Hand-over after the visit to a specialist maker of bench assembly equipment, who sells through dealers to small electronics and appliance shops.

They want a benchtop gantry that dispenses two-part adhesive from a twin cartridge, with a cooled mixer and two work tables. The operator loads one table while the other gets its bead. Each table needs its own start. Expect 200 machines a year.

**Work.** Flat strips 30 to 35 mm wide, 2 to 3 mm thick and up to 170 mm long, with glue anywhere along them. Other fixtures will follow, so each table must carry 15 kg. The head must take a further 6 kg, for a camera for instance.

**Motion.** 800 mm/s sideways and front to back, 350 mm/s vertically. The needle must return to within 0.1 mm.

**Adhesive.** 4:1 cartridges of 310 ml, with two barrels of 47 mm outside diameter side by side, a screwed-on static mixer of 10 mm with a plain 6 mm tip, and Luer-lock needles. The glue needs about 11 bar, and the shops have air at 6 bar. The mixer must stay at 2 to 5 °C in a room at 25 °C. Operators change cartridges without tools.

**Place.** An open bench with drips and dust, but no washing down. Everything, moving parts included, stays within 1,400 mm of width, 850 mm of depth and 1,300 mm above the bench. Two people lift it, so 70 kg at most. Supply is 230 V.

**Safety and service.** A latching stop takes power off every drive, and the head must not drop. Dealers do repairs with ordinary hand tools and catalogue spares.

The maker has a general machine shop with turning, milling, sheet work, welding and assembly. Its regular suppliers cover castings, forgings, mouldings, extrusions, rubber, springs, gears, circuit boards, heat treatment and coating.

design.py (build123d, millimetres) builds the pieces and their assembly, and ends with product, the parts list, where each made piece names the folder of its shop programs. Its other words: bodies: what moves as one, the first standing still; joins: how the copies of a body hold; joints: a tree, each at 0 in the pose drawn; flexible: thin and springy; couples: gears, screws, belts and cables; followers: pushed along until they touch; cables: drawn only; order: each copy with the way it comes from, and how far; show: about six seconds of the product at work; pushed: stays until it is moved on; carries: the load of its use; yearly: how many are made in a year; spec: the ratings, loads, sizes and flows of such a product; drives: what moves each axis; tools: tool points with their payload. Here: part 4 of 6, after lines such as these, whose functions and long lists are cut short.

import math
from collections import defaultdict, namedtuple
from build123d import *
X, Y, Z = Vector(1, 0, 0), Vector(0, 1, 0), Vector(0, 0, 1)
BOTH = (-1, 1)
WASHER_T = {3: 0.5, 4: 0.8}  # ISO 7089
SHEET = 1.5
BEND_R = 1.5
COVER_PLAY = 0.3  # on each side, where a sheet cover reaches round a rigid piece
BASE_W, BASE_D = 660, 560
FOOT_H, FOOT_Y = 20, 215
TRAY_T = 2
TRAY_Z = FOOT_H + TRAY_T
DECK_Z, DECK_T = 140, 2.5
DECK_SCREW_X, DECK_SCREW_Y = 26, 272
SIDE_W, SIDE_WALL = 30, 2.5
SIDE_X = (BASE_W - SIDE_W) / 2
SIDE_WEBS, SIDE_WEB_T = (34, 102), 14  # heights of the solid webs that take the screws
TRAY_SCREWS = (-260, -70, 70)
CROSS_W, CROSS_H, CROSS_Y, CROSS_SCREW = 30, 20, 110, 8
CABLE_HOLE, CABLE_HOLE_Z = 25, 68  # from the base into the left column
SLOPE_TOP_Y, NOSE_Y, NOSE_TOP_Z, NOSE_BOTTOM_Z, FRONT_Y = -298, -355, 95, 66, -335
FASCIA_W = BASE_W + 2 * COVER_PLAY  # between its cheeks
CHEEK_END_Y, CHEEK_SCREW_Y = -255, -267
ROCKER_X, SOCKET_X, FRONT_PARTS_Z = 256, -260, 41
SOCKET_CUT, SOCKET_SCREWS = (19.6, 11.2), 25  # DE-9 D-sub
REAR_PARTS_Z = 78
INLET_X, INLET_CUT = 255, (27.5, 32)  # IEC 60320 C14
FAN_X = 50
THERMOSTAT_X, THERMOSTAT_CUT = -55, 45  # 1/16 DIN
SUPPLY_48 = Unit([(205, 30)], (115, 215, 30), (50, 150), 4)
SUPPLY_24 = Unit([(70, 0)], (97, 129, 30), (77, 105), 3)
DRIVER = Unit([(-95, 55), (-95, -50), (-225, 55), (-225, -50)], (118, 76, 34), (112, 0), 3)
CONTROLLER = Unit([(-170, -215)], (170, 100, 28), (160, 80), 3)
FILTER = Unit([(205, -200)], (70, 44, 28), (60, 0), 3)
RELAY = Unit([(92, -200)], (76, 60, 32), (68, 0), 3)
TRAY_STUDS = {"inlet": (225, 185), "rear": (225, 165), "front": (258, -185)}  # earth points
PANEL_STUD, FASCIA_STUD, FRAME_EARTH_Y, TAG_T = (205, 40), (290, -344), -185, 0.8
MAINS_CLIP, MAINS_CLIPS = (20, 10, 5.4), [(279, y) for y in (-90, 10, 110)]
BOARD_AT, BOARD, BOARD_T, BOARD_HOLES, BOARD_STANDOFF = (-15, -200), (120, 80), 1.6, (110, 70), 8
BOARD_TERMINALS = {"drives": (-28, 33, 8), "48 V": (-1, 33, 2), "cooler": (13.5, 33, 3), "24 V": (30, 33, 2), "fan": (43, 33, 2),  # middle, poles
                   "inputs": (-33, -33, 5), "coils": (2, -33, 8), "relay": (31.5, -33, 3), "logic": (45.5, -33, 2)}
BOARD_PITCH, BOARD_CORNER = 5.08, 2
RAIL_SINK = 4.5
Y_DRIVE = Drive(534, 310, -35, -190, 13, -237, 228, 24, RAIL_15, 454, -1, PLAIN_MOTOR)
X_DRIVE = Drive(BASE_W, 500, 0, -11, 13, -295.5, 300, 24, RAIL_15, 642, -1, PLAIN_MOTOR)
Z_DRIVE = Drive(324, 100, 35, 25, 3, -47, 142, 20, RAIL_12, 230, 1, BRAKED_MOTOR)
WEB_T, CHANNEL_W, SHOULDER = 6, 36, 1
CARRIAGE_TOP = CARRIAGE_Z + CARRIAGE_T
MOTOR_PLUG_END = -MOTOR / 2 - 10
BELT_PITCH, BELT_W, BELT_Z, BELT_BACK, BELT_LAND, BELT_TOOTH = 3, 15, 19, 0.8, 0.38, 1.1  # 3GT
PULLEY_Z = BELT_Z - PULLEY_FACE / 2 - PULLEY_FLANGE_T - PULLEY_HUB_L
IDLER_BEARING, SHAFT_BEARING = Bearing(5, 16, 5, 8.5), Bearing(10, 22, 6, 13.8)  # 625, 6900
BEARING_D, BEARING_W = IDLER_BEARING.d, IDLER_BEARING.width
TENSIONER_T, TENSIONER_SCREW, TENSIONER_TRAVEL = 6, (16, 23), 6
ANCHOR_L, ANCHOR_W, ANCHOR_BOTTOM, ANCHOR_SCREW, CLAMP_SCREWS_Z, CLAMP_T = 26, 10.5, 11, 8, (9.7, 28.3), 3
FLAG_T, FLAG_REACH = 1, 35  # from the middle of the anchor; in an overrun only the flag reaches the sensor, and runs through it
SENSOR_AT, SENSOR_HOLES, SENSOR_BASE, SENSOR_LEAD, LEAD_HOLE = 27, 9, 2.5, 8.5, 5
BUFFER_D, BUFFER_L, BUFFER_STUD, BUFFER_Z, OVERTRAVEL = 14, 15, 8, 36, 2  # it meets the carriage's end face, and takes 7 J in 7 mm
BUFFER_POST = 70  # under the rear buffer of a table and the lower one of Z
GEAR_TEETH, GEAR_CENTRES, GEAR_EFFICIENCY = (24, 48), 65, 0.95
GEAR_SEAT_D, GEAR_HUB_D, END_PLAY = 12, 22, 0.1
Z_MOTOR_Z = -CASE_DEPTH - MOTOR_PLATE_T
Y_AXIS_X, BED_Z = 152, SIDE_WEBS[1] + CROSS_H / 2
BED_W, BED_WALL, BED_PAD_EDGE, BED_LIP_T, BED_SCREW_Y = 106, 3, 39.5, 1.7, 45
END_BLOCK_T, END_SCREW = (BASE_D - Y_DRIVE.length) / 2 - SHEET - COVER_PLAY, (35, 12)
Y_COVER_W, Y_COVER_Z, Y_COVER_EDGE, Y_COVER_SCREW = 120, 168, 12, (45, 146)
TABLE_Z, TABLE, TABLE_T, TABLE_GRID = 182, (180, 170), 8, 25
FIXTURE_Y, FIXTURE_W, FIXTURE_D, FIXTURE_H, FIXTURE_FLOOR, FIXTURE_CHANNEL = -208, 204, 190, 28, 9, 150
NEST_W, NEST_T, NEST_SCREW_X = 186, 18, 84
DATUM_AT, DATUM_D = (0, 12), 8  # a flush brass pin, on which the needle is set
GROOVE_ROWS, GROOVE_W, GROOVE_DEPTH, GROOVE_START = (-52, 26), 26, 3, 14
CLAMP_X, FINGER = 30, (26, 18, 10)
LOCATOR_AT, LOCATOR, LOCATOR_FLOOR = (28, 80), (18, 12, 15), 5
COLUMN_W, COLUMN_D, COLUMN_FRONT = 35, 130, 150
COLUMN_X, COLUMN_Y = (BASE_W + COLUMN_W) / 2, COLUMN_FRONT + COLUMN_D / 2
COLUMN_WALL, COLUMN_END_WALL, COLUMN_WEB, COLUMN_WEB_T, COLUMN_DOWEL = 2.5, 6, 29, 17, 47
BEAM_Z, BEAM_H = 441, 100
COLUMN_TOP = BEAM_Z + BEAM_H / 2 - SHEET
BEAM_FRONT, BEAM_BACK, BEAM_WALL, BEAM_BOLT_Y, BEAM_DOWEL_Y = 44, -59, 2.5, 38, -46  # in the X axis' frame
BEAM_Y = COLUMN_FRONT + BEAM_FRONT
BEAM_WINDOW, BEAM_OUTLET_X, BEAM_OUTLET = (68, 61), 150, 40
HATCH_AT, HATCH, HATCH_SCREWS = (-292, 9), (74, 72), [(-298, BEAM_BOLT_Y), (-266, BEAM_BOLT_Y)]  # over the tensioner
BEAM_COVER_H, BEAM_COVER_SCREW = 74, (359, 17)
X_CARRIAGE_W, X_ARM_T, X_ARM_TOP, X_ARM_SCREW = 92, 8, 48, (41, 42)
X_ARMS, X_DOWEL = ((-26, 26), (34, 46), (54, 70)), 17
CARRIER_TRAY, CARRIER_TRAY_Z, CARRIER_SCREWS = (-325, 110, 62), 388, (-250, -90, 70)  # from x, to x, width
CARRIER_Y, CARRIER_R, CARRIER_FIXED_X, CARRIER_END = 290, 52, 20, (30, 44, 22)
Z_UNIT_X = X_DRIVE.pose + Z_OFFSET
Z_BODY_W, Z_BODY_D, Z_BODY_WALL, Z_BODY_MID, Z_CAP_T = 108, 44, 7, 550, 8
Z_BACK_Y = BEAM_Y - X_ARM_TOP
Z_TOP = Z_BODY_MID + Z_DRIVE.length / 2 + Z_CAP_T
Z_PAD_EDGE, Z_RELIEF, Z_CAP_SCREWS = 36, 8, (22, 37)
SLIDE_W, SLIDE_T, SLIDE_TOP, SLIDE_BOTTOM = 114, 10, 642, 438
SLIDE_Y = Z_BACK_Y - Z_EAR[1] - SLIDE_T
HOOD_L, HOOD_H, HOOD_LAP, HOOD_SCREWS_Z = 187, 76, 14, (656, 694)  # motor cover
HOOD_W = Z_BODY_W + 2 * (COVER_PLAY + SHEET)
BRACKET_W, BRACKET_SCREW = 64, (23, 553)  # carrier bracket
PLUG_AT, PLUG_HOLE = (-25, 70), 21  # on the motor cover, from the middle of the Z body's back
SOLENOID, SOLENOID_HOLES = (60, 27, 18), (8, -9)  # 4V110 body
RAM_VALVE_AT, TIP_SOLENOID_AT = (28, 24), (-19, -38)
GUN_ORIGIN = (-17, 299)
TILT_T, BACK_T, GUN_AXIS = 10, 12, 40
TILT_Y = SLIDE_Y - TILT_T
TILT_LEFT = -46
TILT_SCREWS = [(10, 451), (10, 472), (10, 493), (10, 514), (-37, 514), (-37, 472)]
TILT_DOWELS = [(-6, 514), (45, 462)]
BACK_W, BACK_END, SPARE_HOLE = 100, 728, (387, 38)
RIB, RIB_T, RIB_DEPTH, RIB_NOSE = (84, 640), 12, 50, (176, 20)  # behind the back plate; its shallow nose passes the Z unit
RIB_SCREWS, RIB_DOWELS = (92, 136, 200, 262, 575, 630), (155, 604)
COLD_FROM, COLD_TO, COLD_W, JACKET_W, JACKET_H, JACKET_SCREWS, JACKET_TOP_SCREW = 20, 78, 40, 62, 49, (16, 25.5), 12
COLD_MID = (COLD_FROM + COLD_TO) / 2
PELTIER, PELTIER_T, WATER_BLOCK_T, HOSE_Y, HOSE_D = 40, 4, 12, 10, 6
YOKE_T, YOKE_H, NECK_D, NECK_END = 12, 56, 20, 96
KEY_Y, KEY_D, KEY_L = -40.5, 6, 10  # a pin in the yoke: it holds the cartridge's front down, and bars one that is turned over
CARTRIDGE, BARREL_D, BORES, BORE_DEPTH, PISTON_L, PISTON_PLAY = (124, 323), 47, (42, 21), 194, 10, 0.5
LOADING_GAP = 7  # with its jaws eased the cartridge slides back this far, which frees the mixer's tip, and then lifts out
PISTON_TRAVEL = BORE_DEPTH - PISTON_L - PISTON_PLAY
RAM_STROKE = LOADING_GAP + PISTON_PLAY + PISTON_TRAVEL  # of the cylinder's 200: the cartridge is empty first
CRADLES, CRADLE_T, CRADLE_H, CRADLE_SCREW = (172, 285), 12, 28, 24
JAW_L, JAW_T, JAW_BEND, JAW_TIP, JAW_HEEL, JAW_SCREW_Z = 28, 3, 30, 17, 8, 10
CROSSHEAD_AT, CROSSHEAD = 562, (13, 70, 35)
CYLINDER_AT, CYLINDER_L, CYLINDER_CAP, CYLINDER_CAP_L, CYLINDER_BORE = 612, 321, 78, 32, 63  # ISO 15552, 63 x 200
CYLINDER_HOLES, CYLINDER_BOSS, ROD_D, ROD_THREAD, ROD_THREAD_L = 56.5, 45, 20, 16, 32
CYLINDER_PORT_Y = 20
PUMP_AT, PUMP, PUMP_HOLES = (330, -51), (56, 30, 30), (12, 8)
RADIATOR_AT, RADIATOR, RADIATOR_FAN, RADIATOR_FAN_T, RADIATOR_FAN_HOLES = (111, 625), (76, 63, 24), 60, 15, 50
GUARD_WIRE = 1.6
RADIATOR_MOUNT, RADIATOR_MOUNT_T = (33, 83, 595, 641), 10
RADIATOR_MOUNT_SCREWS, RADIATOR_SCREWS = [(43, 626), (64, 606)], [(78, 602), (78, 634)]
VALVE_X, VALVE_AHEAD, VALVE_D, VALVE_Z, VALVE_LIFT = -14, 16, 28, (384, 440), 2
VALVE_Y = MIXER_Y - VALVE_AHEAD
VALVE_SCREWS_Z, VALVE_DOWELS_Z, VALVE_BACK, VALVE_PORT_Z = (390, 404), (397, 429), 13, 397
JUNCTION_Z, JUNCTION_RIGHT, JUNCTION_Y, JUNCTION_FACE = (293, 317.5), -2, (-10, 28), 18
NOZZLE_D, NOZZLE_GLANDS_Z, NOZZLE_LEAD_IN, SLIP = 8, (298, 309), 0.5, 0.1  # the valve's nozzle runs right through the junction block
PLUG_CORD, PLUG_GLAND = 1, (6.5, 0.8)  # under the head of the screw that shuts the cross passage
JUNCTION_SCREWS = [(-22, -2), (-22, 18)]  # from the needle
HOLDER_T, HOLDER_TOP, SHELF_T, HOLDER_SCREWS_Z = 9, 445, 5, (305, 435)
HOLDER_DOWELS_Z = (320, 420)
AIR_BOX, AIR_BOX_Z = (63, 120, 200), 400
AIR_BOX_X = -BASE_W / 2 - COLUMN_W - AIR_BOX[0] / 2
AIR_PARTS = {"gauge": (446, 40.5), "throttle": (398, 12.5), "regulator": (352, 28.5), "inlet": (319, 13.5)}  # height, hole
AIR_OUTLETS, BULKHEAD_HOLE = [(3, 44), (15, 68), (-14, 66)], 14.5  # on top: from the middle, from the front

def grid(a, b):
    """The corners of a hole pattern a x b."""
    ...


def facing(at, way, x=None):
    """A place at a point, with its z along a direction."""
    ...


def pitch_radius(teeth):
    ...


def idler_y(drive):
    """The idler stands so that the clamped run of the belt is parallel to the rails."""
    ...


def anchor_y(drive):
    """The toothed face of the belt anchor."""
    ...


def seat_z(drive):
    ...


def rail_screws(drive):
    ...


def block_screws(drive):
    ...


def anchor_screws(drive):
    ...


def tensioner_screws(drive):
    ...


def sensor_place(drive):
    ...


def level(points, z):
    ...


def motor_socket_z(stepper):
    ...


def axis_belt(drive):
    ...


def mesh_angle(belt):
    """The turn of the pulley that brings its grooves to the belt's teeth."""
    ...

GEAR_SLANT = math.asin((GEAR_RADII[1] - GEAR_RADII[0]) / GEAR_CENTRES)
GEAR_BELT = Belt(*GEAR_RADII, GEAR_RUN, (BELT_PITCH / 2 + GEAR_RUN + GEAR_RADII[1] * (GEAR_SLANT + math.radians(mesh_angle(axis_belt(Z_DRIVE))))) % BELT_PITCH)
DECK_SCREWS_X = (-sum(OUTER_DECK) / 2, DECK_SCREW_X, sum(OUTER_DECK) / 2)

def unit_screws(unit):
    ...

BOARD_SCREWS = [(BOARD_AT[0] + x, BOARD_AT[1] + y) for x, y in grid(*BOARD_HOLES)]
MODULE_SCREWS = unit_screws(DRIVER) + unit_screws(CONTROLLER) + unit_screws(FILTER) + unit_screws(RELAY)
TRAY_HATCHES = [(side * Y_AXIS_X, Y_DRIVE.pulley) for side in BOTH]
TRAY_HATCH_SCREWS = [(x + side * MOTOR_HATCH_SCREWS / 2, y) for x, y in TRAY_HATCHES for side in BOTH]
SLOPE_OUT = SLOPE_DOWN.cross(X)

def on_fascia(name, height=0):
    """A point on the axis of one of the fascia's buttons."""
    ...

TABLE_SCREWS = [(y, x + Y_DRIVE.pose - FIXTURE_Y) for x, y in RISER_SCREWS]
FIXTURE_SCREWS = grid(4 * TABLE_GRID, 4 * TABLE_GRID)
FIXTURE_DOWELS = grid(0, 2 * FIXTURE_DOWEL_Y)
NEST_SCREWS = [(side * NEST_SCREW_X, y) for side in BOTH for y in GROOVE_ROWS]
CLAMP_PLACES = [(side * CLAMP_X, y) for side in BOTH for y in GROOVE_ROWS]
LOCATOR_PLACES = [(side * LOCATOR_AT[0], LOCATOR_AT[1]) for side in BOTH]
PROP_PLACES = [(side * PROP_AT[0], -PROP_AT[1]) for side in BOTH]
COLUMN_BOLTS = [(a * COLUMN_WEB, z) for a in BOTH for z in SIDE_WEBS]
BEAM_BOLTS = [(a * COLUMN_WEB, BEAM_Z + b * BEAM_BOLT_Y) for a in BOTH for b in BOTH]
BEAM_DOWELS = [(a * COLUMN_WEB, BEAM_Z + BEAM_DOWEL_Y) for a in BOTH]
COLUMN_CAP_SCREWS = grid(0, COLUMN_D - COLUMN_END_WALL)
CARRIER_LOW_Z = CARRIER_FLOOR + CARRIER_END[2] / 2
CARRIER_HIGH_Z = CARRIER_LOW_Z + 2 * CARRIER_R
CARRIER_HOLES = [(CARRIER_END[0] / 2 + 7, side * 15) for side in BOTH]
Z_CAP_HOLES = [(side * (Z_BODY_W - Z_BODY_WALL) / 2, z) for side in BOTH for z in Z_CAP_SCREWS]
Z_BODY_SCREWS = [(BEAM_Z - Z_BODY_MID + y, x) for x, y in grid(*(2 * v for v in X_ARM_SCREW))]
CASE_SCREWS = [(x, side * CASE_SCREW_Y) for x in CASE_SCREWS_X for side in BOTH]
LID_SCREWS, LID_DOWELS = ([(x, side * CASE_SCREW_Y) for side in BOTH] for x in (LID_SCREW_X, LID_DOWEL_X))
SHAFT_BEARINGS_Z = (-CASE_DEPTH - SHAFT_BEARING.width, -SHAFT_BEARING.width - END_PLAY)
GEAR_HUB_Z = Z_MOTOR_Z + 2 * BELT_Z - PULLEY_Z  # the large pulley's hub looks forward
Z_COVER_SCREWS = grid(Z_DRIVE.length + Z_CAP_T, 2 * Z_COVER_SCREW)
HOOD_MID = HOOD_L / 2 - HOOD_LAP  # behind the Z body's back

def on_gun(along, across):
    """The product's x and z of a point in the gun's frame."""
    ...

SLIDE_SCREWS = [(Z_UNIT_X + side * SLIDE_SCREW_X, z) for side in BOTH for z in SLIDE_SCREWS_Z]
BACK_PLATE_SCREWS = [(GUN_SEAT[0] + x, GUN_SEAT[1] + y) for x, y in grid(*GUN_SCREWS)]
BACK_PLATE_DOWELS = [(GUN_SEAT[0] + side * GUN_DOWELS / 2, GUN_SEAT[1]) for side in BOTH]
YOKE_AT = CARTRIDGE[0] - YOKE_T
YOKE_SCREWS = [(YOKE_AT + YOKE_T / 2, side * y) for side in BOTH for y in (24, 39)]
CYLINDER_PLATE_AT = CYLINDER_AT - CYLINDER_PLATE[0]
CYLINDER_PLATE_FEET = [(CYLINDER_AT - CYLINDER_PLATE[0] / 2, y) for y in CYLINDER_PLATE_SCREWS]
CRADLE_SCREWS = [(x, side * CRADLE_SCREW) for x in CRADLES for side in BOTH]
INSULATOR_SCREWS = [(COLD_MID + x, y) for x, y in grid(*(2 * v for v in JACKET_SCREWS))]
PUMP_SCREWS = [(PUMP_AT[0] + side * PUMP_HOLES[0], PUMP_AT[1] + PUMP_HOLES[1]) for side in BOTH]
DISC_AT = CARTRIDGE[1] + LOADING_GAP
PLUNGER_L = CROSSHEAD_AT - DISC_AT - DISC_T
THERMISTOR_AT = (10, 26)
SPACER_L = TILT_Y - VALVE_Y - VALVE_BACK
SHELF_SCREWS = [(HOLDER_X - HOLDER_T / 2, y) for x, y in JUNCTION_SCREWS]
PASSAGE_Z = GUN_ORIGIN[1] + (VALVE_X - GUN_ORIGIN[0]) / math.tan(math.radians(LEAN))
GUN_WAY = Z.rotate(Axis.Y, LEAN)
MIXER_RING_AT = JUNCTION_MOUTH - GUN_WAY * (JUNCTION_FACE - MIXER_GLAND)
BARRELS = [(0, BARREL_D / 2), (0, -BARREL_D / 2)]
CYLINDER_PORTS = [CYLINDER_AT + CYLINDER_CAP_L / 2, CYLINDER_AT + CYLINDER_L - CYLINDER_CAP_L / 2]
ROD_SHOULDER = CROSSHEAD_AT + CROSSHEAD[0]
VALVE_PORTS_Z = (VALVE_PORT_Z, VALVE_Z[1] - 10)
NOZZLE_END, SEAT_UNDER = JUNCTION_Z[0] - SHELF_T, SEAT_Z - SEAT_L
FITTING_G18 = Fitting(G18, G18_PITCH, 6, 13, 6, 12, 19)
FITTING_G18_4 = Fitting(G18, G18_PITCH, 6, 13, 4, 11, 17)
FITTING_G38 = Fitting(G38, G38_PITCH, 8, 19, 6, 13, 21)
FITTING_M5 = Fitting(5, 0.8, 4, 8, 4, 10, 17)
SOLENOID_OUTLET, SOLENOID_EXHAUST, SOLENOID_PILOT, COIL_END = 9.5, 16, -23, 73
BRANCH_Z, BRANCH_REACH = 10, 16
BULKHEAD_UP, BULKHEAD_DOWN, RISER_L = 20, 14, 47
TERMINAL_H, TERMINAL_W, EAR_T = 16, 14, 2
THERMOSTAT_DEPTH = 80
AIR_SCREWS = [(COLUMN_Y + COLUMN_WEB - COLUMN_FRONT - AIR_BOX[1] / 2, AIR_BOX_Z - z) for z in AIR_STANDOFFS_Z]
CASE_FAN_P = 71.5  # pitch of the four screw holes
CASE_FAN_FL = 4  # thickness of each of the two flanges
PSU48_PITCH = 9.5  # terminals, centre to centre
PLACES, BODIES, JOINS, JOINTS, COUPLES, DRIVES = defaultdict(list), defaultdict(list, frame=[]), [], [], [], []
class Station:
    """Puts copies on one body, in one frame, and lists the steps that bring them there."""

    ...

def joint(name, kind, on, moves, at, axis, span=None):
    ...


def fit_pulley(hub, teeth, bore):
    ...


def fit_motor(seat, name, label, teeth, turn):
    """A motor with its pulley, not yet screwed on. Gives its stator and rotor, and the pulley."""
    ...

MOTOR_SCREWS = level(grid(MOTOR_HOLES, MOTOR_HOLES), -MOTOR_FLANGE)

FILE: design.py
def fit_reduction(seat, turn):
    """Built on its plate, where the belt is laid round both open pulleys before the motor is drawn tight. Gives stator and rotor, and the output pulley."""
    gear = seat.aside()
    plate, = gear.put("Motor plate")
    JOINS.extend([pin, plate, "press"] for pin in gear.put("Dowel 4x12", level(LID_DOWELS, Z_MOTOR_Z)))
    spindle = gear.aside(Rot(0, 0, turn), "z shaft")
    shaft, = spindle.put("Pulley shaft")
    large = fit_pulley(spindle.at(Pos(0, 0, GEAR_HUB_Z) * Rot(0, 180, 0)), GEAR_TEETH[1], GEAR_SEAT_D)
    for z, way in zip(SHAFT_BEARINGS_Z, (-Z, Z)):
        outer, inner = spindle.step([spindle.copy("Shaft bearing outer ring", (0, 0, z), seat.body), spindle.copy("Shaft bearing inner ring", (0, 0, z))], way)
        JOINS.append([inner, shaft, "press"])
    gear.group("z shaft", spindle)
    motor, slant = gear.at(Pos(-GEAR_CENTRES, 0, Z_MOTOR_Z)), 180 - math.degrees(GEAR_SLANT)
    parts, small = fit_motor(motor, "z", "Z motor", GEAR_TEETH[0], slant + mesh_angle(GEAR_BELT))
    belt, = motor.put("Z gear belt", [Rot(0, 0, slant)], None, in_place="wound")
    motor.screws("Cap screw M4x12", MOTOR_SCREWS, -Z)
    gear.put("Gear case", travel=80)
    gear.screws("Cap screw M4x16", level(LID_SCREWS, Z_MOTOR_Z), -Z)
    pulley = fit_pulley(gear.at(Pos(0, 0, PULLEY_Z) * Rot(0, 0, turn), "z shaft"), Z_DRIVE.teeth, SHAFT_BEARING.bore)
    seat.group("z reduction", gear, -Z)
    seat.screws("Cap screw M4x55", level(CASE_SCREWS, Z_MOTOR_Z), -Z)
    joint("z shaft", "hinge", seat.body, "z shaft", seat.point(0, 0, 0), seat.way(Z))
    COUPLES.append({"follows": "z rotor", "drive": "z shaft", "between": [small, large], "belt": belt})
    return parts, pulley


def fit_drive(bed, name, kind, drive, moves):
    """Rails, blocks, home sensor, motor and idler of one axis. Gives the pulley and the idler."""
    seat, size, idler = seat_z(drive), drive.rail.width, name + " idler"
    bed.put(kind + " rail", [(drive.middle, side * drive.rail.offset, seat) for side in BOTH])
    bed.screws("Cap screw M3x12" if size == 15 else "Cap screw M3x10", level(rail_screws(drive), seat + drive.rail.height - RAIL_SINK))
    for x in (drive.pose - drive.rail.spread, drive.pose + drive.rail.spread):
        bed.at(body=moves).put(kind + " guide block", [(x, side * drive.rail.offset, seat) for side in BOTH], X, drive.length / 2 - x + 30)
    sensor = bed.at(Pos(*sensor_place(drive), WEB_T) * Rot(0, 0, 90 - 90 * drive.home))
    sensor.put("Home sensor")
    sensor.screws("Button screw M3x8", level(grid(0, SENSOR_HOLES), SENSOR_BASE))
    JOINS.append([*sensor.put("Grommet 5", [(-SENSOR_LEAD, 0, 0)]), bed.steps[0]["put"][0], "snap"])

    head, turn = bed.at(Pos(drive.pulley, 0, 0)), mesh_angle(axis_belt(drive))
    if kind == "Z":
        parts, pulley = fit_reduction(head, turn)
    else:
        parts, pulley = fit_motor(head, name, "Motor", drive.teeth, turn)
        head.screws("Cap screw M4x12", MOTOR_SCREWS, -Z)

    post = bed.at(Pos(drive.idler, idler_y(drive), 0))
    post.put("Tensioner", [(0, 0, -TENSIONER_T)], -Z, 80)
    bed.screws("Washer M4", level(tensioner_screws(drive), -TENSIONER_T), -Z)
    bed.screws("Cap screw M4x14", level(tensioner_screws(drive), -TENSIONER_T - WASHER_T[4]), -Z)
    post.put("Idler post")
    wheel = post.aside(Pos(0, 0, BELT_Z), idler)
    roller, = wheel.put("Idler")
    for z in (-BEARING_W, 0):
        outer, inner = wheel.step([wheel.copy("Bearing outer ring", (0, 0, z)), wheel.copy("Bearing inner ring", (0, 0, z), bed.body)], Z)
        JOINS.append([outer, roller, "press"])  # with retaining compound
    post.group(name + " idler", wheel)
    post.screws("Cap screw M5x30", [(0, 0, BELT_Z + BEARING_W)])

    low = drive.middle - drive.travel / 2 - drive.pose
    joint(name, "slide", bed.body, moves, bed.point(drive.pose, drive.rail.offset, seat), bed.way(X), (low, low + drive.travel))
    joint(idler, "hinge", bed.body, idler, wheel.point(0, 0, 0), bed.way(Z))
    gain = (GEAR_EFFICIENCY * GEAR_TEETH[1] / GEAR_TEETH[0] if kind == "Z" else 1) / pitch_radius(drive.teeth)
    DRIVES.append({"joint": name, "by": parts, "rated": int(gain * drive.stepper.running), "peak": int(gain * drive.stepper.torque), "speed": 350 if kind == "Z" else 800, "brake": kind == "Z"})
    return pulley, roller


def fit_carriage(bed, name, kind, drive, moves, piece, wheels):
    """The clamp is shut on the belt at the bench. With the idler slack the belt goes over both wheels; two screws draw the clamp up under the carriage."""
    anchor, pulley = bed.aside(Pos(drive.pose + drive.anchor, anchor_y(drive), 0), moves), "z shaft" if kind == "Z" else name + " rotor"
    clamp, = anchor.put("Belt anchor")
    belt, = anchor.step([bed.copy(kind + " belt", (drive.pulley, 0, 0))], Z)
    anchor.put("Belt plate", [facing((0, BELT_LAND + BELT_BACK + CLAMP_T, 0), -Y, X)], Y)
    anchor.put("Home flag", [facing((0, -ANCHOR_W - FLAG_T / 2, 0), -drive.home * Y, drive.home * X)])
    anchor.screws("Cap screw M3x16", [(0, -ANCHOR_W - FLAG_T, z) for z in CLAMP_SCREWS_Z], -Y)
    bed.group(name + " belt", anchor)
    carriage = bed.at(Pos(drive.pose, 0, 0), moves)
    carriage.put(piece)
    carriage.screws("Cap screw M3x10", level(block_screws(drive), CARRIAGE_TOP))
    carriage.screws("Cap screw M3x12", level(anchor_screws(drive), CARRIAGE_TOP))
    COUPLES.insert(0, {"follows": pulley, "drive": name, "ratio": -360 / (drive.teeth * BELT_PITCH), "between": [wheels[0], clamp], "belt": belt})
    COUPLES.append({"follows": name + " idler", "drive": pulley, "between": [wheels[1], wheels[0]], "belt": belt})


def fit_buffer(end, on_post=False):
    """On the inner face of what closes an axis, in a frame whose x points out of the axis."""
    seat = end.at(facing((0, 0, BUFFER_Z), -X, Y))
    if on_post:
        seat.put("Buffer post", travel=15)
    seat.unit(["Buffer core", "Buffer"], (0, 0, BUFFER_POST * on_post), travel=15)


def fit_table(machine, side, name):
    table = machine.at(Pos(side * Y_AXIS_X, FIXTURE_Y, TABLE_Z), name)
    plate, = table.put("Table plate")
    table.screws("Sunk screw M5x16", level(TABLE_SCREWS, TABLE_T))
    JOINS.extend([pin, plate, "press"] for pin in table.put("Dowel 6x16", level(FIXTURE_DOWELS, 0)))
    fixture = table.at(Pos(0, 0, TABLE_T))
    base, = fixture.put("Fixture base")
    fixture.screws("Button screw M5x16", level(FIXTURE_SCREWS, FIXTURE_FLOOR))
    JOINS.extend([pin, base, "press"] for pin in fixture.put("Dowel 8x32", level(PROP_PLACES, 0)))  # shut in between table and top, should the laminate relax
    top = fixture.at(Pos(0, 0, FIXTURE_H))
    nest, = top.put("Fixture top")
    JOINS.append([*top.put("Datum pin", [(*DATUM_AT, 0)]), nest, "glue"])
    floor = NEST_T - GROOVE_DEPTH
    top.screws("Black screw M4x20", level(NEST_SCREWS, floor - 8))
    top.put("Work clamp", [Pos(x, y, floor) * Rot(0, 0, 180 * (x < 0)) for x, y in CLAMP_PLACES])
    top.screws("Thumb screw M3x16", level(CLAMP_PLACES, floor + FINGER[2]))
    top.put("Work locator", level(LOCATOR_PLACES, NEST_T))
    top.screws("Cap screw M3x12", level(LOCATOR_PLACES, NEST_T + LOCATOR_FLOOR))


def fit_elbow(station, size, fitting, at, out, toward):
    """Gives the tube's mouth and the way that the tube leaves."""
    place = station.at(facing(at, out, toward))
    JOINS.append([*place.unit([f"Elbow stud {size}", f"Elbow body {size}"], travel=25), "press"])  # the body swivels on its stud, and the tube holds it
    if fitting is FITTING_G38:
        place.steps[-1]["put"].append(place.copy("Speed needle"))
        JOINS.append([*place.steps[-1]["put"][1:], "press"])  # threaded, with a lock nut
    return place.point(fitting.reach, 0, fitting.axis), place.way(X)


def fit_solenoid(cover, piece, name, place):
    """A valve with its fittings on the motor cover. Gives the mouths of both outlets, the supply and the pilot line, and the coil's end."""
    l, w, h = SOLENOID
    seat, valve = cover.at(place), cover.aside(place)
    holes = [(side * SOLENOID_HOLES[0], SOLENOID_HOLES[1]) for side in BOTH]
    JOINS.extend([nut, piece, "press"] for nut in seat.screws("Clinch nut M3", level(holes, -SHEET), -Z))
    valve.unit(["Ram valve", "Ram valve coils"] if name == "ram valve" else ["Solenoid valve", "Solenoid coil"])
    valve.screws("Silencer", [(side * SOLENOID_EXHAUST, -w / 2, h / 2) for side in BOTH], -Y)
    ports = [(side * SOLENOID_OUTLET, w / 2, h / 2) for side in BOTH]
    if name == "ram valve":
        valve.screws("Straight fitting", ports, Y)
        mouths = [(valve.point(x, y + FITTING_G18.reach, z), valve.way(Y)) for x, y, z in ports]
        mouths += [fit_elbow(valve, "6", FITTING_G18, (0, -w / 2, h / 2), -Y, -X), fit_elbow(valve, "M5", FITTING_M5, (SOLENOID_PILOT, 0, h), Z, -X)]
    else:
        mouths = [fit_elbow(valve, "4", FITTING_G18_4, p, Y, X + Z) for p in ports]
        feed = valve.at(facing((0, -w / 2, h / 2), -Y, Z - X))
        feed.put("Branch fitting", travel=17)
        mouths += [(feed.point(0, 0, FITTING_G18.reach), feed.way(Z)), (feed.point(BRANCH_REACH, 0, BRANCH_Z), feed.way(X))]
    seat.group(name, valve)
    seat.screws("Cap screw M3x22", level(holes, h))
    return [*mouths, (valve.point(-COIL_END, 0, h / 2), valve.way(-X))]


def fit_in_panel(panel, names, nut, place, t=SHEET):
    panel.at(place).unit(names)
    panel.at(place).screws(nut, [(0, 0, -t)], -Z)
    panel.steps[-1]["travel"] = 45


def fit_earth_stud(sheet, t):
    sheet.screws("Button screw M4x10", [(0, 0, 0)], -Z)
    sheet.put("Earth tag", [(0, 0, t)], travel=15)
    sheet.screws("Nut M4", [(0, 0, t + TAG_T)])


def front(y):
    """The frame of a plate that faces the viewer, with its back at y."""
    return facing((0, y, 0), -Y, X)


# Every screw on a moving body, motor, pulley, idler or buffer goes in with medium threadlocker, but for thumb and wing screws and threads in plastics.
# Base frame and tray
machine = Station("frame")
machine.put("Left side frame", [(-SIDE_X, 0, 0)])
for name, y in (("front", -CROSS_Y), ("rear", CROSS_Y)):
    cross = machine.aside(Pos(0, y, SIDE_WEBS[1]))
    member, = cross.put("Cross member")
    for side in BOTH:
        JOINS.append([*cross.put("Dowel 4x12", [facing((side * (BASE_W / 2 - SIDE_W - 8), 0, 0), side * X)], side * X), member, "press"])
    machine.group(name + " cross member", cross, X)
machine.put("Right side frame", [(SIDE_X, 0, 0)], X)
for side in BOTH:
    machine.screws("Cap screw M6x35", [(side * (BASE_W / 2 - 7), a * CROSS_Y + b * CROSS_SCREW, SIDE_WEBS[1]) for a in BOTH for b in BOTH], side * X)
frame_earth = machine.at(facing((BASE_W / 2 - SIDE_W, FRAME_EARTH_Y, SIDE_WEBS[0]), -X))
frame_earth.put("Earth tag")
frame_earth.screws("Button screw M4x8", [(0, 0, TAG_T)])
tray = machine.aside()
tray.put("Tray")
JOINS.extend([post, "Tray-1", "press"] for post in tray.put("Board standoff", level(BOARD_SCREWS, FOOT_H), -Z))
nuts = tray.screws("Clinch nut M3", level(MODULE_SCREWS, FOOT_H), -Z) + tray.screws("Clinch nut M3", level(TRAY_HATCH_SCREWS, TRAY_Z))
JOINS.extend([nut, "Tray-1", "press"] for nut in nuts)
tray.put("Motor hatch", level(TRAY_HATCHES, FOOT_H - SHEET), -Z)
tray.screws("Button screw M3x6", level(TRAY_HATCH_SCREWS, FOOT_H - SHEET), -Z)

for p in level(TRAY_STUDS.values(), FOOT_H):
    fit_earth_stud(tray.at(Pos(p)), TRAY_T)
for name, unit in (("Driver", DRIVER), ("Controller", CONTROLLER), ("Mains filter", FILTER), ("Safety relay", RELAY)):
    for p in level(unit.at, TRAY_Z):
        tray.unit([name, name + " terminals"], p)
tray.screws("Button screw M3x6", level(MODULE_SCREWS, TRAY_Z + EAR_T))
for name, unit, screw in (("Supply 48 V", SUPPLY_48, "Button screw M4x6"), ("Supply 24 V", SUPPLY_24, "Button screw M3x4")):
    tray.unit([name, name + " terminal cover"], Pos(*unit.at[0], TRAY_Z) * Rot(0, 0, -90))
    tray.screws(f"Washer M{unit.screw}", level(unit_screws(unit), FOOT_H), -Z)
    tray.screws(screw, level(unit_screws(unit), FOOT_H - WASHER_T[unit.screw]), -Z)
BOARD_Z = FOOT_H + BOARD_STANDOFF
tray.put("Interface board", [(*BOARD_AT, BOARD_Z)])
tray.screws("Button screw M3x6", level(BOARD_SCREWS, BOARD_Z + BOARD_T))
JOINS.extend([clip, "Tray-1", "glue"] for clip in tray.put("Mains clip", level(MAINS_CLIPS, TRAY_Z)))
lower = tray.at(front(FRONT_Y))
JOINS.append([lower.unit(["Rocker housing", "Rocker"], (ROCKER_X, FRONT_PARTS_Z, 0))[0], "Tray-1", "snap"])
pendant = lower.at(Pos(SOCKET_X, FRONT_PARTS_Z, 0))
JOINS.append([*pendant.unit(["Pendant socket", "Pendant socket insert"]), "press"])
pendant.screws("Button screw M3x6", level(grid(SOCKET_SCREWS, 0), 0.8))
pendant.put("Nut M3", [facing(p, -Z, Y) for p in level(grid(SOCKET_SCREWS, 0), -TRAY_T)], -Z, 15)
machine.group("tray", tray, -Z)
machine.screws("Button screw M4x10", [(side * SIDE_X, y, FOOT_H) for side in BOTH for y in TRAY_SCREWS], -Z)
for p in level(grid(2 * SIDE_X, 2 * FOOT_Y), FOOT_H):
    machine.unit(["Foot stud", "Foot"], p, -Z)

# Y axes
for k, y in enumerate((-CROSS_Y, CROSS_Y), 1):
    JOINS.extend([pin, f"Cross member-{k}", "press"] for pin in machine.put("Dowel 6x16", [(side * Y_AXIS_X, y, BED_Z - 11) for side in BOTH]))
Y_AXES = [(-1, "y1", "left table"), (1, "y2", "right table")]
Y_FRAMES = {side: facing((side * Y_AXIS_X, 0, BED_Z), Z, Y) for side in BOTH}
for side, name, moves in Y_AXES:
    bed = machine.aside(Y_FRAMES[side])
    bed.put("Y bed")
    wheels = fit_drive(bed, name, "Y", Y_DRIVE, moves)
    machine.group(name + " bed", bed)
    bed = machine.at(Y_FRAMES[side])
    bed.screws("Cap screw M5x16", level(grid(2 * CROSS_Y, 2 * BED_SCREW_Y), WEB_T))
    fit_carriage(bed, name, "Y", Y_DRIVE, moves, "Saddle", wheels)
    ends = [bed.at(Rot(0, 0, turn) * Pos(Y_DRIVE.length / 2, 0, 0)) for turn in (0, 180)]
    for end, which in zip(ends, ("rear", "front")):
        stop = end.aside()
        stop.put("Y end block")
        fit_buffer(stop, on_post=which == "rear")
        end.group(f"{name} {which} end", stop, X)
        end.screws("Cap screw M4x14", [(END_BLOCK_T - 5, a * END_SCREW[0], END_SCREW[1]) for a in BOTH], X)
    bed.put("Y cover", [(0, 0, Y_COVER_Z - BED_Z)])
    for end in ends:
        end.screws("Button screw M4x10", [(END_BLOCK_T + COVER_PLAY + SHEET, a * Y_COVER_SCREW[0], Y_COVER_SCREW[1] - BED_Z) for a in BOTH], X)
    fit_table(machine, side, moves)

# Bridge and X axis: the left column, the beam on its dowels, then the right column on those of beam and base
X_FRAME = facing((0, BEAM_Y, BEAM_Z), -Y, X)
beam = machine.aside(X_FRAME)
beam.put("Beam")
for side in BOTH:
    pins = [machine.copy("Dowel 4x12", facing((side * (BASE_W / 2 - 8), COLUMN_Y + y, z), side * X)) for y, z in BEAM_DOWELS]
    JOINS.extend([pin, "Beam-1", "press"] for pin in beam.step(pins, side * X))
fit_carriage(beam, "x", "X", X_DRIVE, "x carriage", "X carriage", fit_drive(beam, "x", "X", X_DRIVE, "x carriage"))
pins = beam.at(body="x carriage").put("Dowel 4x12", [(X_DRIVE.pose + X_DOWEL, side * X_ARM_SCREW[1], X_ARM_TOP - 8) for side in BOTH])
JOINS.extend([pin, "X carriage-1", "press"] for pin in pins)
for side, hand in zip(BOTH, ("Left", "Right")):
    pins = machine.put("Dowel 6x16", [facing((side * (BASE_W / 2 - 11), COLUMN_Y + a * COLUMN_DOWEL, SIDE_WEBS[1]), side * X) for a in BOTH], side * X)
    JOINS.extend([pin, f"{hand} side frame-1", "press"] for pin in pins)
    column, heads = machine.aside(), side * (BASE_W / 2 + COLUMN_W - 9)
    column.put(f"{hand} column", [(side * COLUMN_X, COLUMN_Y, 0)])
    fit_buffer(column.at(X_FRAME * Rot(0, 0, 90 - 90 * side) * Pos(X_DRIVE.length / 2, 0, 0)))
    machine.group(hand.lower() + " column", column, side * X)
    machine.screws("Cap screw M8x40", [(heads, COLUMN_Y + y, z) for y, z in COLUMN_BOLTS], side * X)
    if side < 0:
        machine.group("beam", beam, X)
    machine.screws("Cap screw M8x40", [(heads, COLUMN_Y + y, z) for y, z in BEAM_BOLTS], side * X)
    cap = machine.at(Pos(side * COLUMN_X, COLUMN_Y, COLUMN_TOP))
    cap.put("Column cap")
    cap.screws("Button screw M3x8", level(COLUMN_CAP_SCREWS, SHEET))
rear_wall = machine.at(X_FRAME * Pos(0, 0, BEAM_BACK))
JOINS.append([*machine.put("Grommet 25", [facing((SIDE_W - BASE_W / 2, COLUMN_Y, CABLE_HOLE_Z), X)], X), "Left side frame-1", "snap"])
JOINS.append([*machine.put("Grommet 25", [facing((-BASE_W / 2, COLUMN_Y, BEAM_Z), X)], None, path=[[15, 0, 0], [0, 80, 0]]), "Left column-1", "snap"])
JOINS.append([*rear_wall.put("Grommet 40", [facing((BEAM_OUTLET_X, 0, 0), -Z)], -Z), "Beam-1", "snap"])
rear_wall.put("Beam hatch", [(0, 0, -SHEET)], -Z)
rear_wall.screws("Button screw M3x8", level(HATCH_SCREWS, -SHEET), -Z)
cover = machine.at(X_FRAME * Pos(0, 0, BEAM_FRONT))
cover.put("Beam cover")
cover.screws("Button screw M4x10", level(grid(*(2 * v for v in BEAM_COVER_SCREW)), SHEET))


def fit_carrier_end(station, place):
    end = station.at(place)
    end.unit(["Carrier end", "Carrier relief"])
    end.screws("Button screw M3x8", level(CARRIER_HOLES, 2 - CARRIER_END[2] / 2))
    end.screws("Nut M3", level(CARRIER_HOLES, -CARRIER_END[2] / 2 - SHEET), -Z)


trough = machine.aside()
trough.put("Carrier tray")
fit_carrier_end(trough, Pos(CARRIER_FIXED_X, CARRIER_Y, CARRIER_LOW_Z))
machine.group("carrier tray", trough, Y)
machine.screws("Button screw M4x10", [(x, BEAM_Y - BEAM_BACK + SHEET, BEAM_Z - BEAM_BOLT_Y) for x in CARRIER_SCREWS], Y)

# Z unit
Z_FRAME = facing((Z_UNIT_X, Z_BACK_Y, Z_BODY_MID), -Y, Z)
z_body = machine.aside(Z_FRAME, "x carriage")
z_body.put("Z body")
fit_carriage(z_body, "z", "Z", Z_DRIVE, "z slide", "Z carriage", fit_drive(z_body, "z", "Z", Z_DRIVE, "z slide"))
for turn, which in ((0, "upper"), (180, "lower")):
    end = z_body.at(Rot(0, 0, turn) * Pos(Z_DRIVE.length / 2, 0, 0))
    stop = end.aside()
    stop.put("Z cap")
    fit_buffer(stop, on_post=which == "lower")
    end.group(f"z {which} end", stop, X)
    end.screws("Button screw M3x14", [(Z_CAP_T, y, z) for y, z in Z_CAP_HOLES], X)
z_unit = machine.at(Z_FRAME, "x carriage")
z_unit.group("z unit", z_body, travel=160)
z_unit.screws("Cap screw M4x16", level(Z_BODY_SCREWS, Z_RELIEF))
z_unit.put("Z cover", [(0, 0, Z_BODY_D)])
z_unit.screws("Button screw M3x8", level(Z_COVER_SCREWS, Z_BODY_D + SHEET))
arm = machine.aside(Pos(Z_UNIT_X, 0, 0), "x carriage")
arm.put("Carrier bracket")
fit_carrier_end(arm, Pos(0, CARRIER_Y, CARRIER_HIGH_Z) * Rot(180, 0, 0))
machine.group("carrier bracket", arm, Y, 180)
z_unit.screws("Button screw M4x10", [(BRACKET_SCREW[1] - Z_BODY_MID, side * BRACKET_SCREW[0], -SHEET) for side in BOTH], -Z)
hood = machine.aside(Pos(Z_UNIT_X, Z_BACK_Y + HOOD_MID, Z_TOP + SHEET + BEND_R), "x carriage")
hood_sheet, = hood.put("Motor cover")
socket = hood.at(Pos(PLUG_AT[0], PLUG_AT[1] - HOOD_MID, 0))
fit_in_panel(socket, ["Head socket", "Head plug"], "Head socket nut", Location())
RAM_VALVE = fit_solenoid(hood, hood_sheet, "ram valve", facing((RAM_VALVE_AT[0], RAM_VALVE_AT[1] - HOOD_MID, 0), Z, -Y))
TIP_SOLENOID = fit_solenoid(hood, hood_sheet, "tip solenoid", facing((TIP_SOLENOID_AT[0], HOOD_L / 2, TIP_SOLENOID_AT[1]), Y, -X))
machine.group("motor cover", hood)
for side in BOTH:
    z_unit.screws("Button screw M3x8", [(z - Z_BODY_MID, side * HOOD_W / 2, Z_RELIEF / 2) for z in HOOD_SCREWS_Z], side * Y)
slide = machine.at(front(SLIDE_Y), "z slide")
carrier = slide.aside(Pos(0, 0, -SLIDE_T))
carrier.put("Slide plate")
JOINS.extend([pin, "Slide plate-1", "press"] for pin in carrier.put("Dowel 6x16", level(TILT_DOWELS, 0)))
slide.group("slide plate", carrier)
slide.screws("Black screw M4x12", level(SLIDE_SCREWS, -5))

# Radiator
cooler = slide.aside()
radiator = cooler.at(Pos(*RADIATOR_AT, 0))
radiator.put("Radiator")
radiator.unit(["Radiator fan frame", "Radiator fan rotor"], facing((0, 0, -RADIATOR[2]), -Z), -Z)
GUARD_Z = -RADIATOR[2] - RADIATOR_FAN_T - GUARD_WIRE
radiator.put("Fan guard", [(0, 0, GUARD_Z)], -Z)
radiator.screws("Cap screw M3x22", level(grid(RADIATOR_FAN_HOLES, RADIATOR_FAN_HOLES), GUARD_Z), -Z)
cooler.put("Radiator mount")
cooler.screws("Cap screw M3x12", level(RADIATOR_SCREWS, RADIATOR_MOUNT_T - 4))
slide.group("radiator", cooler)
slide.screws("Black screw M4x12", level(RADIATOR_MOUNT_SCREWS, RADIATOR_MOUNT_T - 5))

# Gun
GUN_FRAME = facing((GUN_ORIGIN[0], TILT_Y - BACK_T, GUN_ORIGIN[1]), -Y, GUN_WAY)
ON_AXIS = facing((0, 0, GUN_AXIS), X, -Z)
gun = machine.aside(GUN_FRAME, "z slide")
gun.put("Back plate")
JOINS.extend([pin, "Back plate-1", "press"] for pin in gun.put("Dowel 8x20", level(BACK_PLATE_DOWELS + [(x, 0) for x in RIB_DOWELS], -20), -Z))
gun.put("Gun rib", [facing((0, 0, -BACK_T), Y, X)], -Z)
gun.screws("Cap screw M6x30", [(x, 0, -BACK_T - RIB_NOSE[1]) for x in RIB_SCREWS if x < RIB_NOSE[0]], -Z)
gun.screws("Cap screw M6x60", [(x, 0, -BACK_T - RIB_DEPTH) for x in RIB_SCREWS if x > RIB_NOSE[0]], -Z)
yoke = gun.aside(Pos(YOKE_AT, 0, 0))
yoke.put("Yoke")
JOINS.append([*yoke.put("Dowel 6x20", [facing((YOKE_T + KEY_L, KEY_Y, GUN_AXIS), -X)], X), "Yoke-1", "press"])
gun.group("yoke", yoke)
gun.put("Cradle", [(x, 0, 0) for x in CRADLES])
gun.screws("Cap screw M4x16", level(CRADLE_SCREWS, 4.5 - BACK_T), -Z)
pump = gun.at(Pos(*PUMP_AT, -BACK_T))
pump.step([pump.copy("Pump"), pump.copy("Pump filler", facing((-PUMP[0] / 2, -7, -PUMP[2] / 2), -X))], -Z)
gun.screws("Cap screw M3x20", level(PUMP_SCREWS, 0))
ram = gun.aside()
cylinder = ram.at(ON_AXIS)
cylinder.step([cylinder.copy("Cylinder caps"), cylinder.copy("Cylinder barrel"), cylinder.copy("Cylinder rod", body="ram")], Z)
CYLINDER_MOUTHS = [fit_elbow(cylinder, "G38", FITTING_G38, (-CYLINDER_CAP / 2, CYLINDER_PORT_Y / 2, z), -X, toward) for z, toward in zip(CYLINDER_PORTS, (Y - Z * 0.5, Y * 0.35 - Z))]
ram.put("Cylinder plate", [(CYLINDER_PLATE_AT, 0, 0)], -X, 100)
cylinder.screws("Cap screw M8x20", level(grid(CYLINDER_HOLES, CYLINDER_HOLES), CYLINDER_PLATE_AT + 8.5), -Z)
rod = cylinder.at(body="ram")
rod.put("Crosshead", [(0, 0, CROSSHEAD_AT)], -Z)
rod.put("Rod nut", [facing((0, 0, CROSSHEAD_AT), -Z, X)], -Z)
rod.screws("Set screw M8x30", level(BARRELS, ROD_SHOULDER - 30), -Z)
rod.put("Plunger", level(BARRELS, CROSSHEAD_AT - PLUNGER_L), -Z)
for name, p in zip(("Resin disc", "Hardener disc"), level(BARRELS, DISC_AT)):
    rod.put(name, [p], -Z)
rod.screws("Sunk screw M5x16", level(BARRELS, DISC_AT), -Z)
gun.group("ram", ram)
gun.screws("Cap screw M6x20", level(YOKE_SCREWS + CYLINDER_PLATE_FEET, 6.5 - BACK_T), -Z)
chill = gun.at(Pos(COLD_MID, 0, 0))
chill.put("Water block")
JOINS.append([*chill.put("Thermal cut-out", [facing((PELTIER / 2, 0, WATER_BLOCK_T / 2), X)]), "Water block-1", "glue"])
chill.put("Peltier element", [(0, 0, WATER_BLOCK_T)])
chill.put("Gap pad", [(0, 0, WATER_BLOCK_T + PELTIER_T)])
chill.put("Cold block")
JOINS.append([gun.put("Thermistor", [facing((COLD_TO - 15, *THERMISTOR_AT), X)], X, 17)[0], "Cold block-1", "glue"])
for side in BOTH:
    chill.put("Insulator", [Rot(0, 0, 90 - 90 * side)], side * Y, 30)
gun.screws("Black sunk screw M4x60", level(INSULATOR_SCREWS, JACKET_H))
chill.screws("Black sunk screw M4x16", level(grid(0, 2 * JACKET_TOP_SCREW), JACKET_H))

head = machine.aside(body="z slide")
tilt = head.at(front(SLIDE_Y))
tilt.put("Tilt plate")
tilt.group("gun", gun)
tilt.screws("Cap screw M6x14", [(*on_gun(*p), 6.5) for p in BACK_PLATE_SCREWS], -Z)
tip = head.at(Pos(VALVE_X, VALVE_Y, 0))
JOINS.extend([pin, "Tilt plate-1", "press"] for pin in tilt.put("Dowel 4x12", [facing((TILT_LEFT + 8, z, TILT_T / 2), -X) for z in HOLDER_DOWELS_Z], -X))
tip.put("Valve bracket", way=-X)
for name, z in zip(("Thumb screw M5x20", "Button screw M5x20"), HOLDER_SCREWS_Z):
    head.screws(name, [(TILT_LEFT - HOLDER_T, SLIDE_Y - TILT_T / 2, z)], -X)
spacer = tilt.aside(Pos(VALVE_X, 0, TILT_T))
spacer.put("Valve spacer")
for start, way in ((8, -Z), (SPACER_L - 8, Z)):
    JOINS.extend([pin, "Valve spacer-1", "press"] for pin in spacer.put("Dowel 4x12", [facing((0, z, start), way) for z in VALVE_DOWELS_Z], way))
tilt.group("valve spacer", spacer)
tip.step([tip.copy("Tip valve"), tip.copy("Valve stem", body="valve stem")], -Y)
tilt.screws("Cap screw M4x70", [(VALVE_X, z, 3) for z in VALVE_SCREWS_Z], -Z)
VALVE_MOUTHS = [fit_elbow(tip, "M5", FITTING_M5, (-VALVE_BACK, 0, z), -X, toward) for z, toward in zip(VALVE_PORTS_Z, (Z - Y * 0.6, Z - Y * 0.3))]
slide.group("head", head)
slide.screws("Cap screw M5x12", level(TILT_SCREWS, TILT_T - 6))

# What the glue wets goes in last, and comes out with the head in place: the cartridge by its wing screws, the seat with the needle adapter, the junction by two screws.
outlet = tip.aside()
outlet.put("Junction block")
outlet.put("O-ring 4x1", [facing((0, JUNCTION_Y[1] - PLUG_GLAND[1] / 2, PASSAGE_Z), Y)], Y)
outlet.screws("Passage plug M4x10", [(0, JUNCTION_Y[1], PASSAGE_Z)], Y)
for z, way in zip(NOZZLE_GLANDS_Z, (-Z, Z)):
    outlet.put("O-ring 8x1.5", [(0, 0, z)], way)
outlet.put("Mixer O-ring", [facing(MIXER_RING_AT, GUN_WAY)], GUN_WAY)
outlet.put("Valve shelf", [(0, 0, NOZZLE_END)], -Z)
outlet.screws("Button screw M4x16", level(JUNCTION_SCREWS, NOZZLE_END), -Z)
fitted_tip, fitted_gun = machine.at(tip.frame, "z slide"), machine.at(GUN_FRAME, "z slide")
fitted_tip.group("outlet", outlet, -Z, 40)
fitted_tip.screws("Button screw M4x16", level(SHELF_SCREWS, NOZZLE_END), -Z)
for name in ("Valve seat", "Luer adapter", "Needle"):
    fitted_tip.put(name, way=-Z, travel=25)
charge = gun.aside(ON_AXIS)
charge.step([charge.copy("Cartridge"), charge.copy("Tape"), charge.copy("Cartridge pistons", body="pistons")], Z)
charge.put("Mixer", way=-Z)
charge.put("Mixer nut", way=-Z, travel=110)
fitted_gun.group("cartridge", charge, path=[X * (LOADING_GAP - 0.5), Z * 120])
for turn in (0, 180):
    clamp = fitted_gun.at(Pos(CRADLES[1], 0, 0) * Rot(0, 0, turn))
    clamp.put("Cartridge jaw", way=Y, travel=20)
    clamp.put("Wing screw M6x16", [facing((0, BACK_W / 2 + JAW_T, JAW_SCREW_Z), Y, X)], Y, 22)
joint("ram", "slide", "z slide", "ram", cylinder.point(0, 0, CYLINDER_AT), -GUN_WAY, (0, RAM_STROKE))
joint("pistons", "slide", "z slide", "pistons", cylinder.point(*BARRELS[0], CARTRIDGE[1]), -GUN_WAY, (0, PISTON_TRAVEL))
joint("tip valve", "slide", "z slide", "valve stem", tip.point(0, 0, VALVE_Z[0]), Z, (0, VALVE_LIFT))
DRIVES.append({"joint": "ram", "by": ["Cylinder barrel-1", "Cylinder rod-1"], "rated": 1250, "peak": 1870, "speed": 50})  # 63 bore at 4 and 6 bar
DRIVES.append({"joint": "tip valve", "by": ["Tip valve-1", "Valve stem-1"], "rated": 77, "peak": 116, "speed": 100})  # 16 bore

# Air box
AIR_FRAME = facing((AIR_BOX_X - AIR_BOX[0] / 2, COLUMN_FRONT + AIR_BOX[1] / 2, AIR_BOX_Z), -X, Y)
wall = machine.at(AIR_FRAME)
wall.put("Air box back", [(0, 0, -AIR_BOX[0])])
wall.put("Air box standoff", level(AIR_SCREWS, SHEET - AIR_BOX[0]))
air = machine.aside()
air.put("Air box", [AIR_FRAME])
AIR_AT = {name: Vector(AIR_BOX_X, COLUMN_FRONT, z) for name, (z, hole) in AIR_PARTS.items()}
BULKHEADS = [Vector(AIR_BOX_X + x, COLUMN_FRONT + y, AIR_BOX_Z + AIR_BOX[2] / 2) for x, y in AIR_OUTLETS]
for p in BULKHEADS:
    fit_in_panel(air, ["Bulkhead union", "Bulkhead release ring"], "Bulkhead nut", Pos(p))
fit_in_panel(air, ["Air inlet"], "Air inlet nut", facing(AIR_AT["inlet"], -Y, X))
fit_in_panel(air, ["Throttle", "Throttle knob"], "Throttle nut", facing(AIR_AT["throttle"], -Y, X))
fit_in_panel(air, ["Gauge case", "Gauge dial", "Gauge pointer"], "Gauge ring", facing(AIR_AT["gauge"], -Y, X))
air.unit(["Regulator", "Regulator knob"], facing(AIR_AT["regulator"], -Y, X), Y, 50)
air.put("Regulator ring", [facing(AIR_AT["regulator"], -Y, X)], -Y)
wall.group("air box", air)
wall.screws("Button screw M6x12", level(AIR_SCREWS, 0))
Y_PIECE_AT = BULKHEADS[0] + Z * (RISER_L + 13)
riser, = machine.put("Riser tube", [BULKHEADS[0] + Z * 4])
machine.put("Y piece", [Y_PIECE_AT])
JOINS.extend([riser, fitting, "press"] for fitting in ("Bulkhead union-1", "Y piece-1"))  # gripped by their push-in collets
JOINS.extend([f"{a}-1", f"{b}-1", "press"] for a, b in (("Throttle", "Throttle knob"), ("Regulator", "Regulator knob"), ("Gauge case", "Gauge pointer")))  # on spindles that turn inside the units

# Fascia and rear panel
console = machine.aside()
console.put("Fascia")
for side in BOTH:
    cheek, = console.put("Fascia cheek", [facing((side * (FASCIA_W + SHEET) / 2 - SHEET / 2, 0, 0), X, Y)], side * X)
    JOINS.append([cheek, "Fascia-1", "weld"])  # TIG corner seam, ground flush
for name, parts in {"left start": "Green", "reset": "Yellow", "purge": "Red", "right start": "Green", "stop": None}.items():
    names = ["Button body", f"{parts} button", "Button ring"] if parts else ["Stop body", "Stop head", "Button ring"]
    fit_in_panel(console, names[:2], names[2], facing(on_fascia(name), SLOPE_OUT, X))
fit_earth_stud(console.at(Pos(*FASCIA_STUD, NOSE_BOTTOM_Z)), SHEET)
machine.group("fascia", console, -Y)
for side in BOTH:
    machine.screws("Button screw M4x10", [(side * (FASCIA_W / 2 + SHEET), CHEEK_SCREW_Y, z) for z in SIDE_WEBS], side * X)
rear = machine.aside(front(BASE_D / 2 + SHEET))
rear.put("Rear panel")
nuts = [machine.copy("Clinch nut M3", facing((x, DECK_SCREW_Y, DECK_Z - DECK_T - SHEET), -Z)) for x in DECK_SCREWS_X]
JOINS.extend([nut, "Rear panel-1", "press"] for nut in rear.step(nuts, -Y, 17))
for name, x in (("Mains inlet", INLET_X), ("Thermostat", THERMOSTAT_X)):
    JOINS.append([rear.put(name, [facing((x, REAR_PARTS_Z, 0), -Z, -X)], -Z, 100)[0], "Rear panel-1", "snap"])
fit_earth_stud(rear.at(Pos(*PANEL_STUD)), SHEET)
fan = rear.at(Pos(FAN_X, REAR_PARTS_Z, SHEET))
fan.unit(["Case fan frame", "Case fan rotor", "Case fan leads"], Rot(0, 0, 90))
for side in BOTH:
    fan.put("Nut M4", [(side * CASE_FAN_P / 2, y * CASE_FAN_P / 2, CASE_FAN_FL) for y in BOTH], side * X, 15)
fan.screws("Button screw M4x10", level(grid(CASE_FAN_P, CASE_FAN_P), -SHEET), -Z)
machine.group("rear panel", rear, Y)
machine.screws("Button screw M4x10", [(side * SIDE_X, BASE_D / 2 + SHEET, z) for side in BOTH for z in SIDE_WEBS], Y)

# The decks go in last, when all is wired.
machine.put("Middle deck", [(0, 0, DECK_Z)], Y, BASE_D + 10)
machine.put("Outer deck", [(x - DECK_SCREWS_X[2], 0, DECK_Z) for x in DECK_SCREWS_X[::2]], Y, BASE_D + 10)
machine.screws("Sunk screw M3x8", [(x, DECK_SCREW_Y, DECK_Z) for x in DECK_SCREWS_X])


# ---------------------------------------------------------------- cables and hoses

CABLES = []
SHEATH, GREY, CLEAR_TUBE = "black rubber", "grey plastic", "#e8e8e4 plastic"
LIVE, NEUTRAL, EARTH, PLUS, MINUS = "#6b3a1c plastic", "blue plastic", "#8fb81e plastic", "red plastic", "black plastic"


def lay(body, r, *corners):
    """Straight runs on one body, joined by bends of radius r where the runs are long enough."""
    p = [Vector(c) for c in corners]
    ways = [(b - a).normalized() for a, b in zip(p, p[1:])]
    wants = [0] + [r * math.tan(math.radians(a.get_angle(b)) / 2) for a, b in zip(ways, ways[1:])] + [0]
    room = [min(1, ((b - a).length - 0.5) / max(u + v, 0.1)) for a, b, u, v in zip(p, p[1:], wants, wants[1:])]
    stations = [(body, p[0], ways[0])]
    for k, (a, b) in enumerate(zip(ways, ways[1:]), 1):
        back, half = wants[k] * min(room[k - 1:k + 1]), math.radians(a.get_angle(b)) / 2
        middle = [(body, p[k] + (b - a).normalized() * back * math.tan(half / 2), (a + b).normalized())] if half > 0.5 else []
        stations += [(body, p[k] - a * back, a), *middle, (body, p[k] + b * back, b)]
    return stations + [(body, p[-1], ways[-1])]


def hang(body, *points):
    """Points that a free length swings through."""
    return [(body, Vector(p), None) for p in points]


def leaves(body, point, way):
    return [(body, Vector(point), Vector(way))]


def enters(body, point, way):
    return leaves(body, point, -Vector(way))


def smooth(stations):
    return [(body, p, ((p - stations[k - 1][1]).normalized() + (stations[k + 1][1] - p).normalized()).normalized() if way is None else way)
            for k, (body, p, way) in enumerate(stations)]


def alongside(stations, offset):
    """The way of a cable that keeps its place in a bundle."""
    offset, beside = Vector(offset), []
    for body, p, way in smooth(stations):
        offset = (offset - way * offset.dot(way)).normalized() * offset.length
        beside.append((body, p + offset, way))
    return beside


def cable(d, finish, *lengths):
    CABLES.append({"d": d, "finish": finish, "through": [[body, list(p), list(way)] for body, p, way in smooth(sum(lengths, []))]})


def wire(d, finish, *corners, body="frame"):
    cable(d, finish, lay(body, 3.5 * d, *corners))


def pair(d, offset, *lengths):
    for side, colour in zip(BOTH, (PLUS, MINUS)):
        cable(d, colour, alongside(sum(lengths, []), offset * side * d / 2))


def terminal(unit, k, side, x, lead=24):
    """A terminal of a module, and a point in front of it."""
    p = Vector(unit.at[k][0] + x, unit.at[k][1] + side * (unit.size[1] / 2 - 2), TRAY_Z + TERMINAL_H - 6)
    return [p, p + Y * side * lead]


def supply_terminal(unit, k, lead=22):
    w, l, h = unit.size
    p = Vector(unit.at[0][0] - w / 2 + 3 + (k + 0.5) * PSU48_PITCH, unit.at[0][1] - l / 2 + 5, TRAY_Z + h - 11.2)
    return [p, p - Y * lead]


def board_terminal(name, pole=0, lead=24):
    """Poles are counted from the middle of the block."""
    x, y, poles = BOARD_TERMINALS[name]
    out = Y * math.copysign(1, y)
    p = Vector(BOARD_AT[0] + x + pole * BOARD_PITCH, BOARD_AT[1] + y, BOARD_Z + BOARD_T + 3) + out * 5
    return [p, p + out * lead]


def thermostat_terminal(x, z, lead=20):
    p = Vector(THERMOSTAT_X + x, BASE_D / 2 + SHEET - THERMOSTAT_DEPTH, REAR_PARTS_Z + z)
    return [p, p - Y * lead]


def motor_lead(frame, drive, lead=22):
    return [(frame * Pos(drive.pulley + MOTOR_PLUG_END - k, 0, motor_socket_z(drive.stepper))).position for k in (0, lead)]
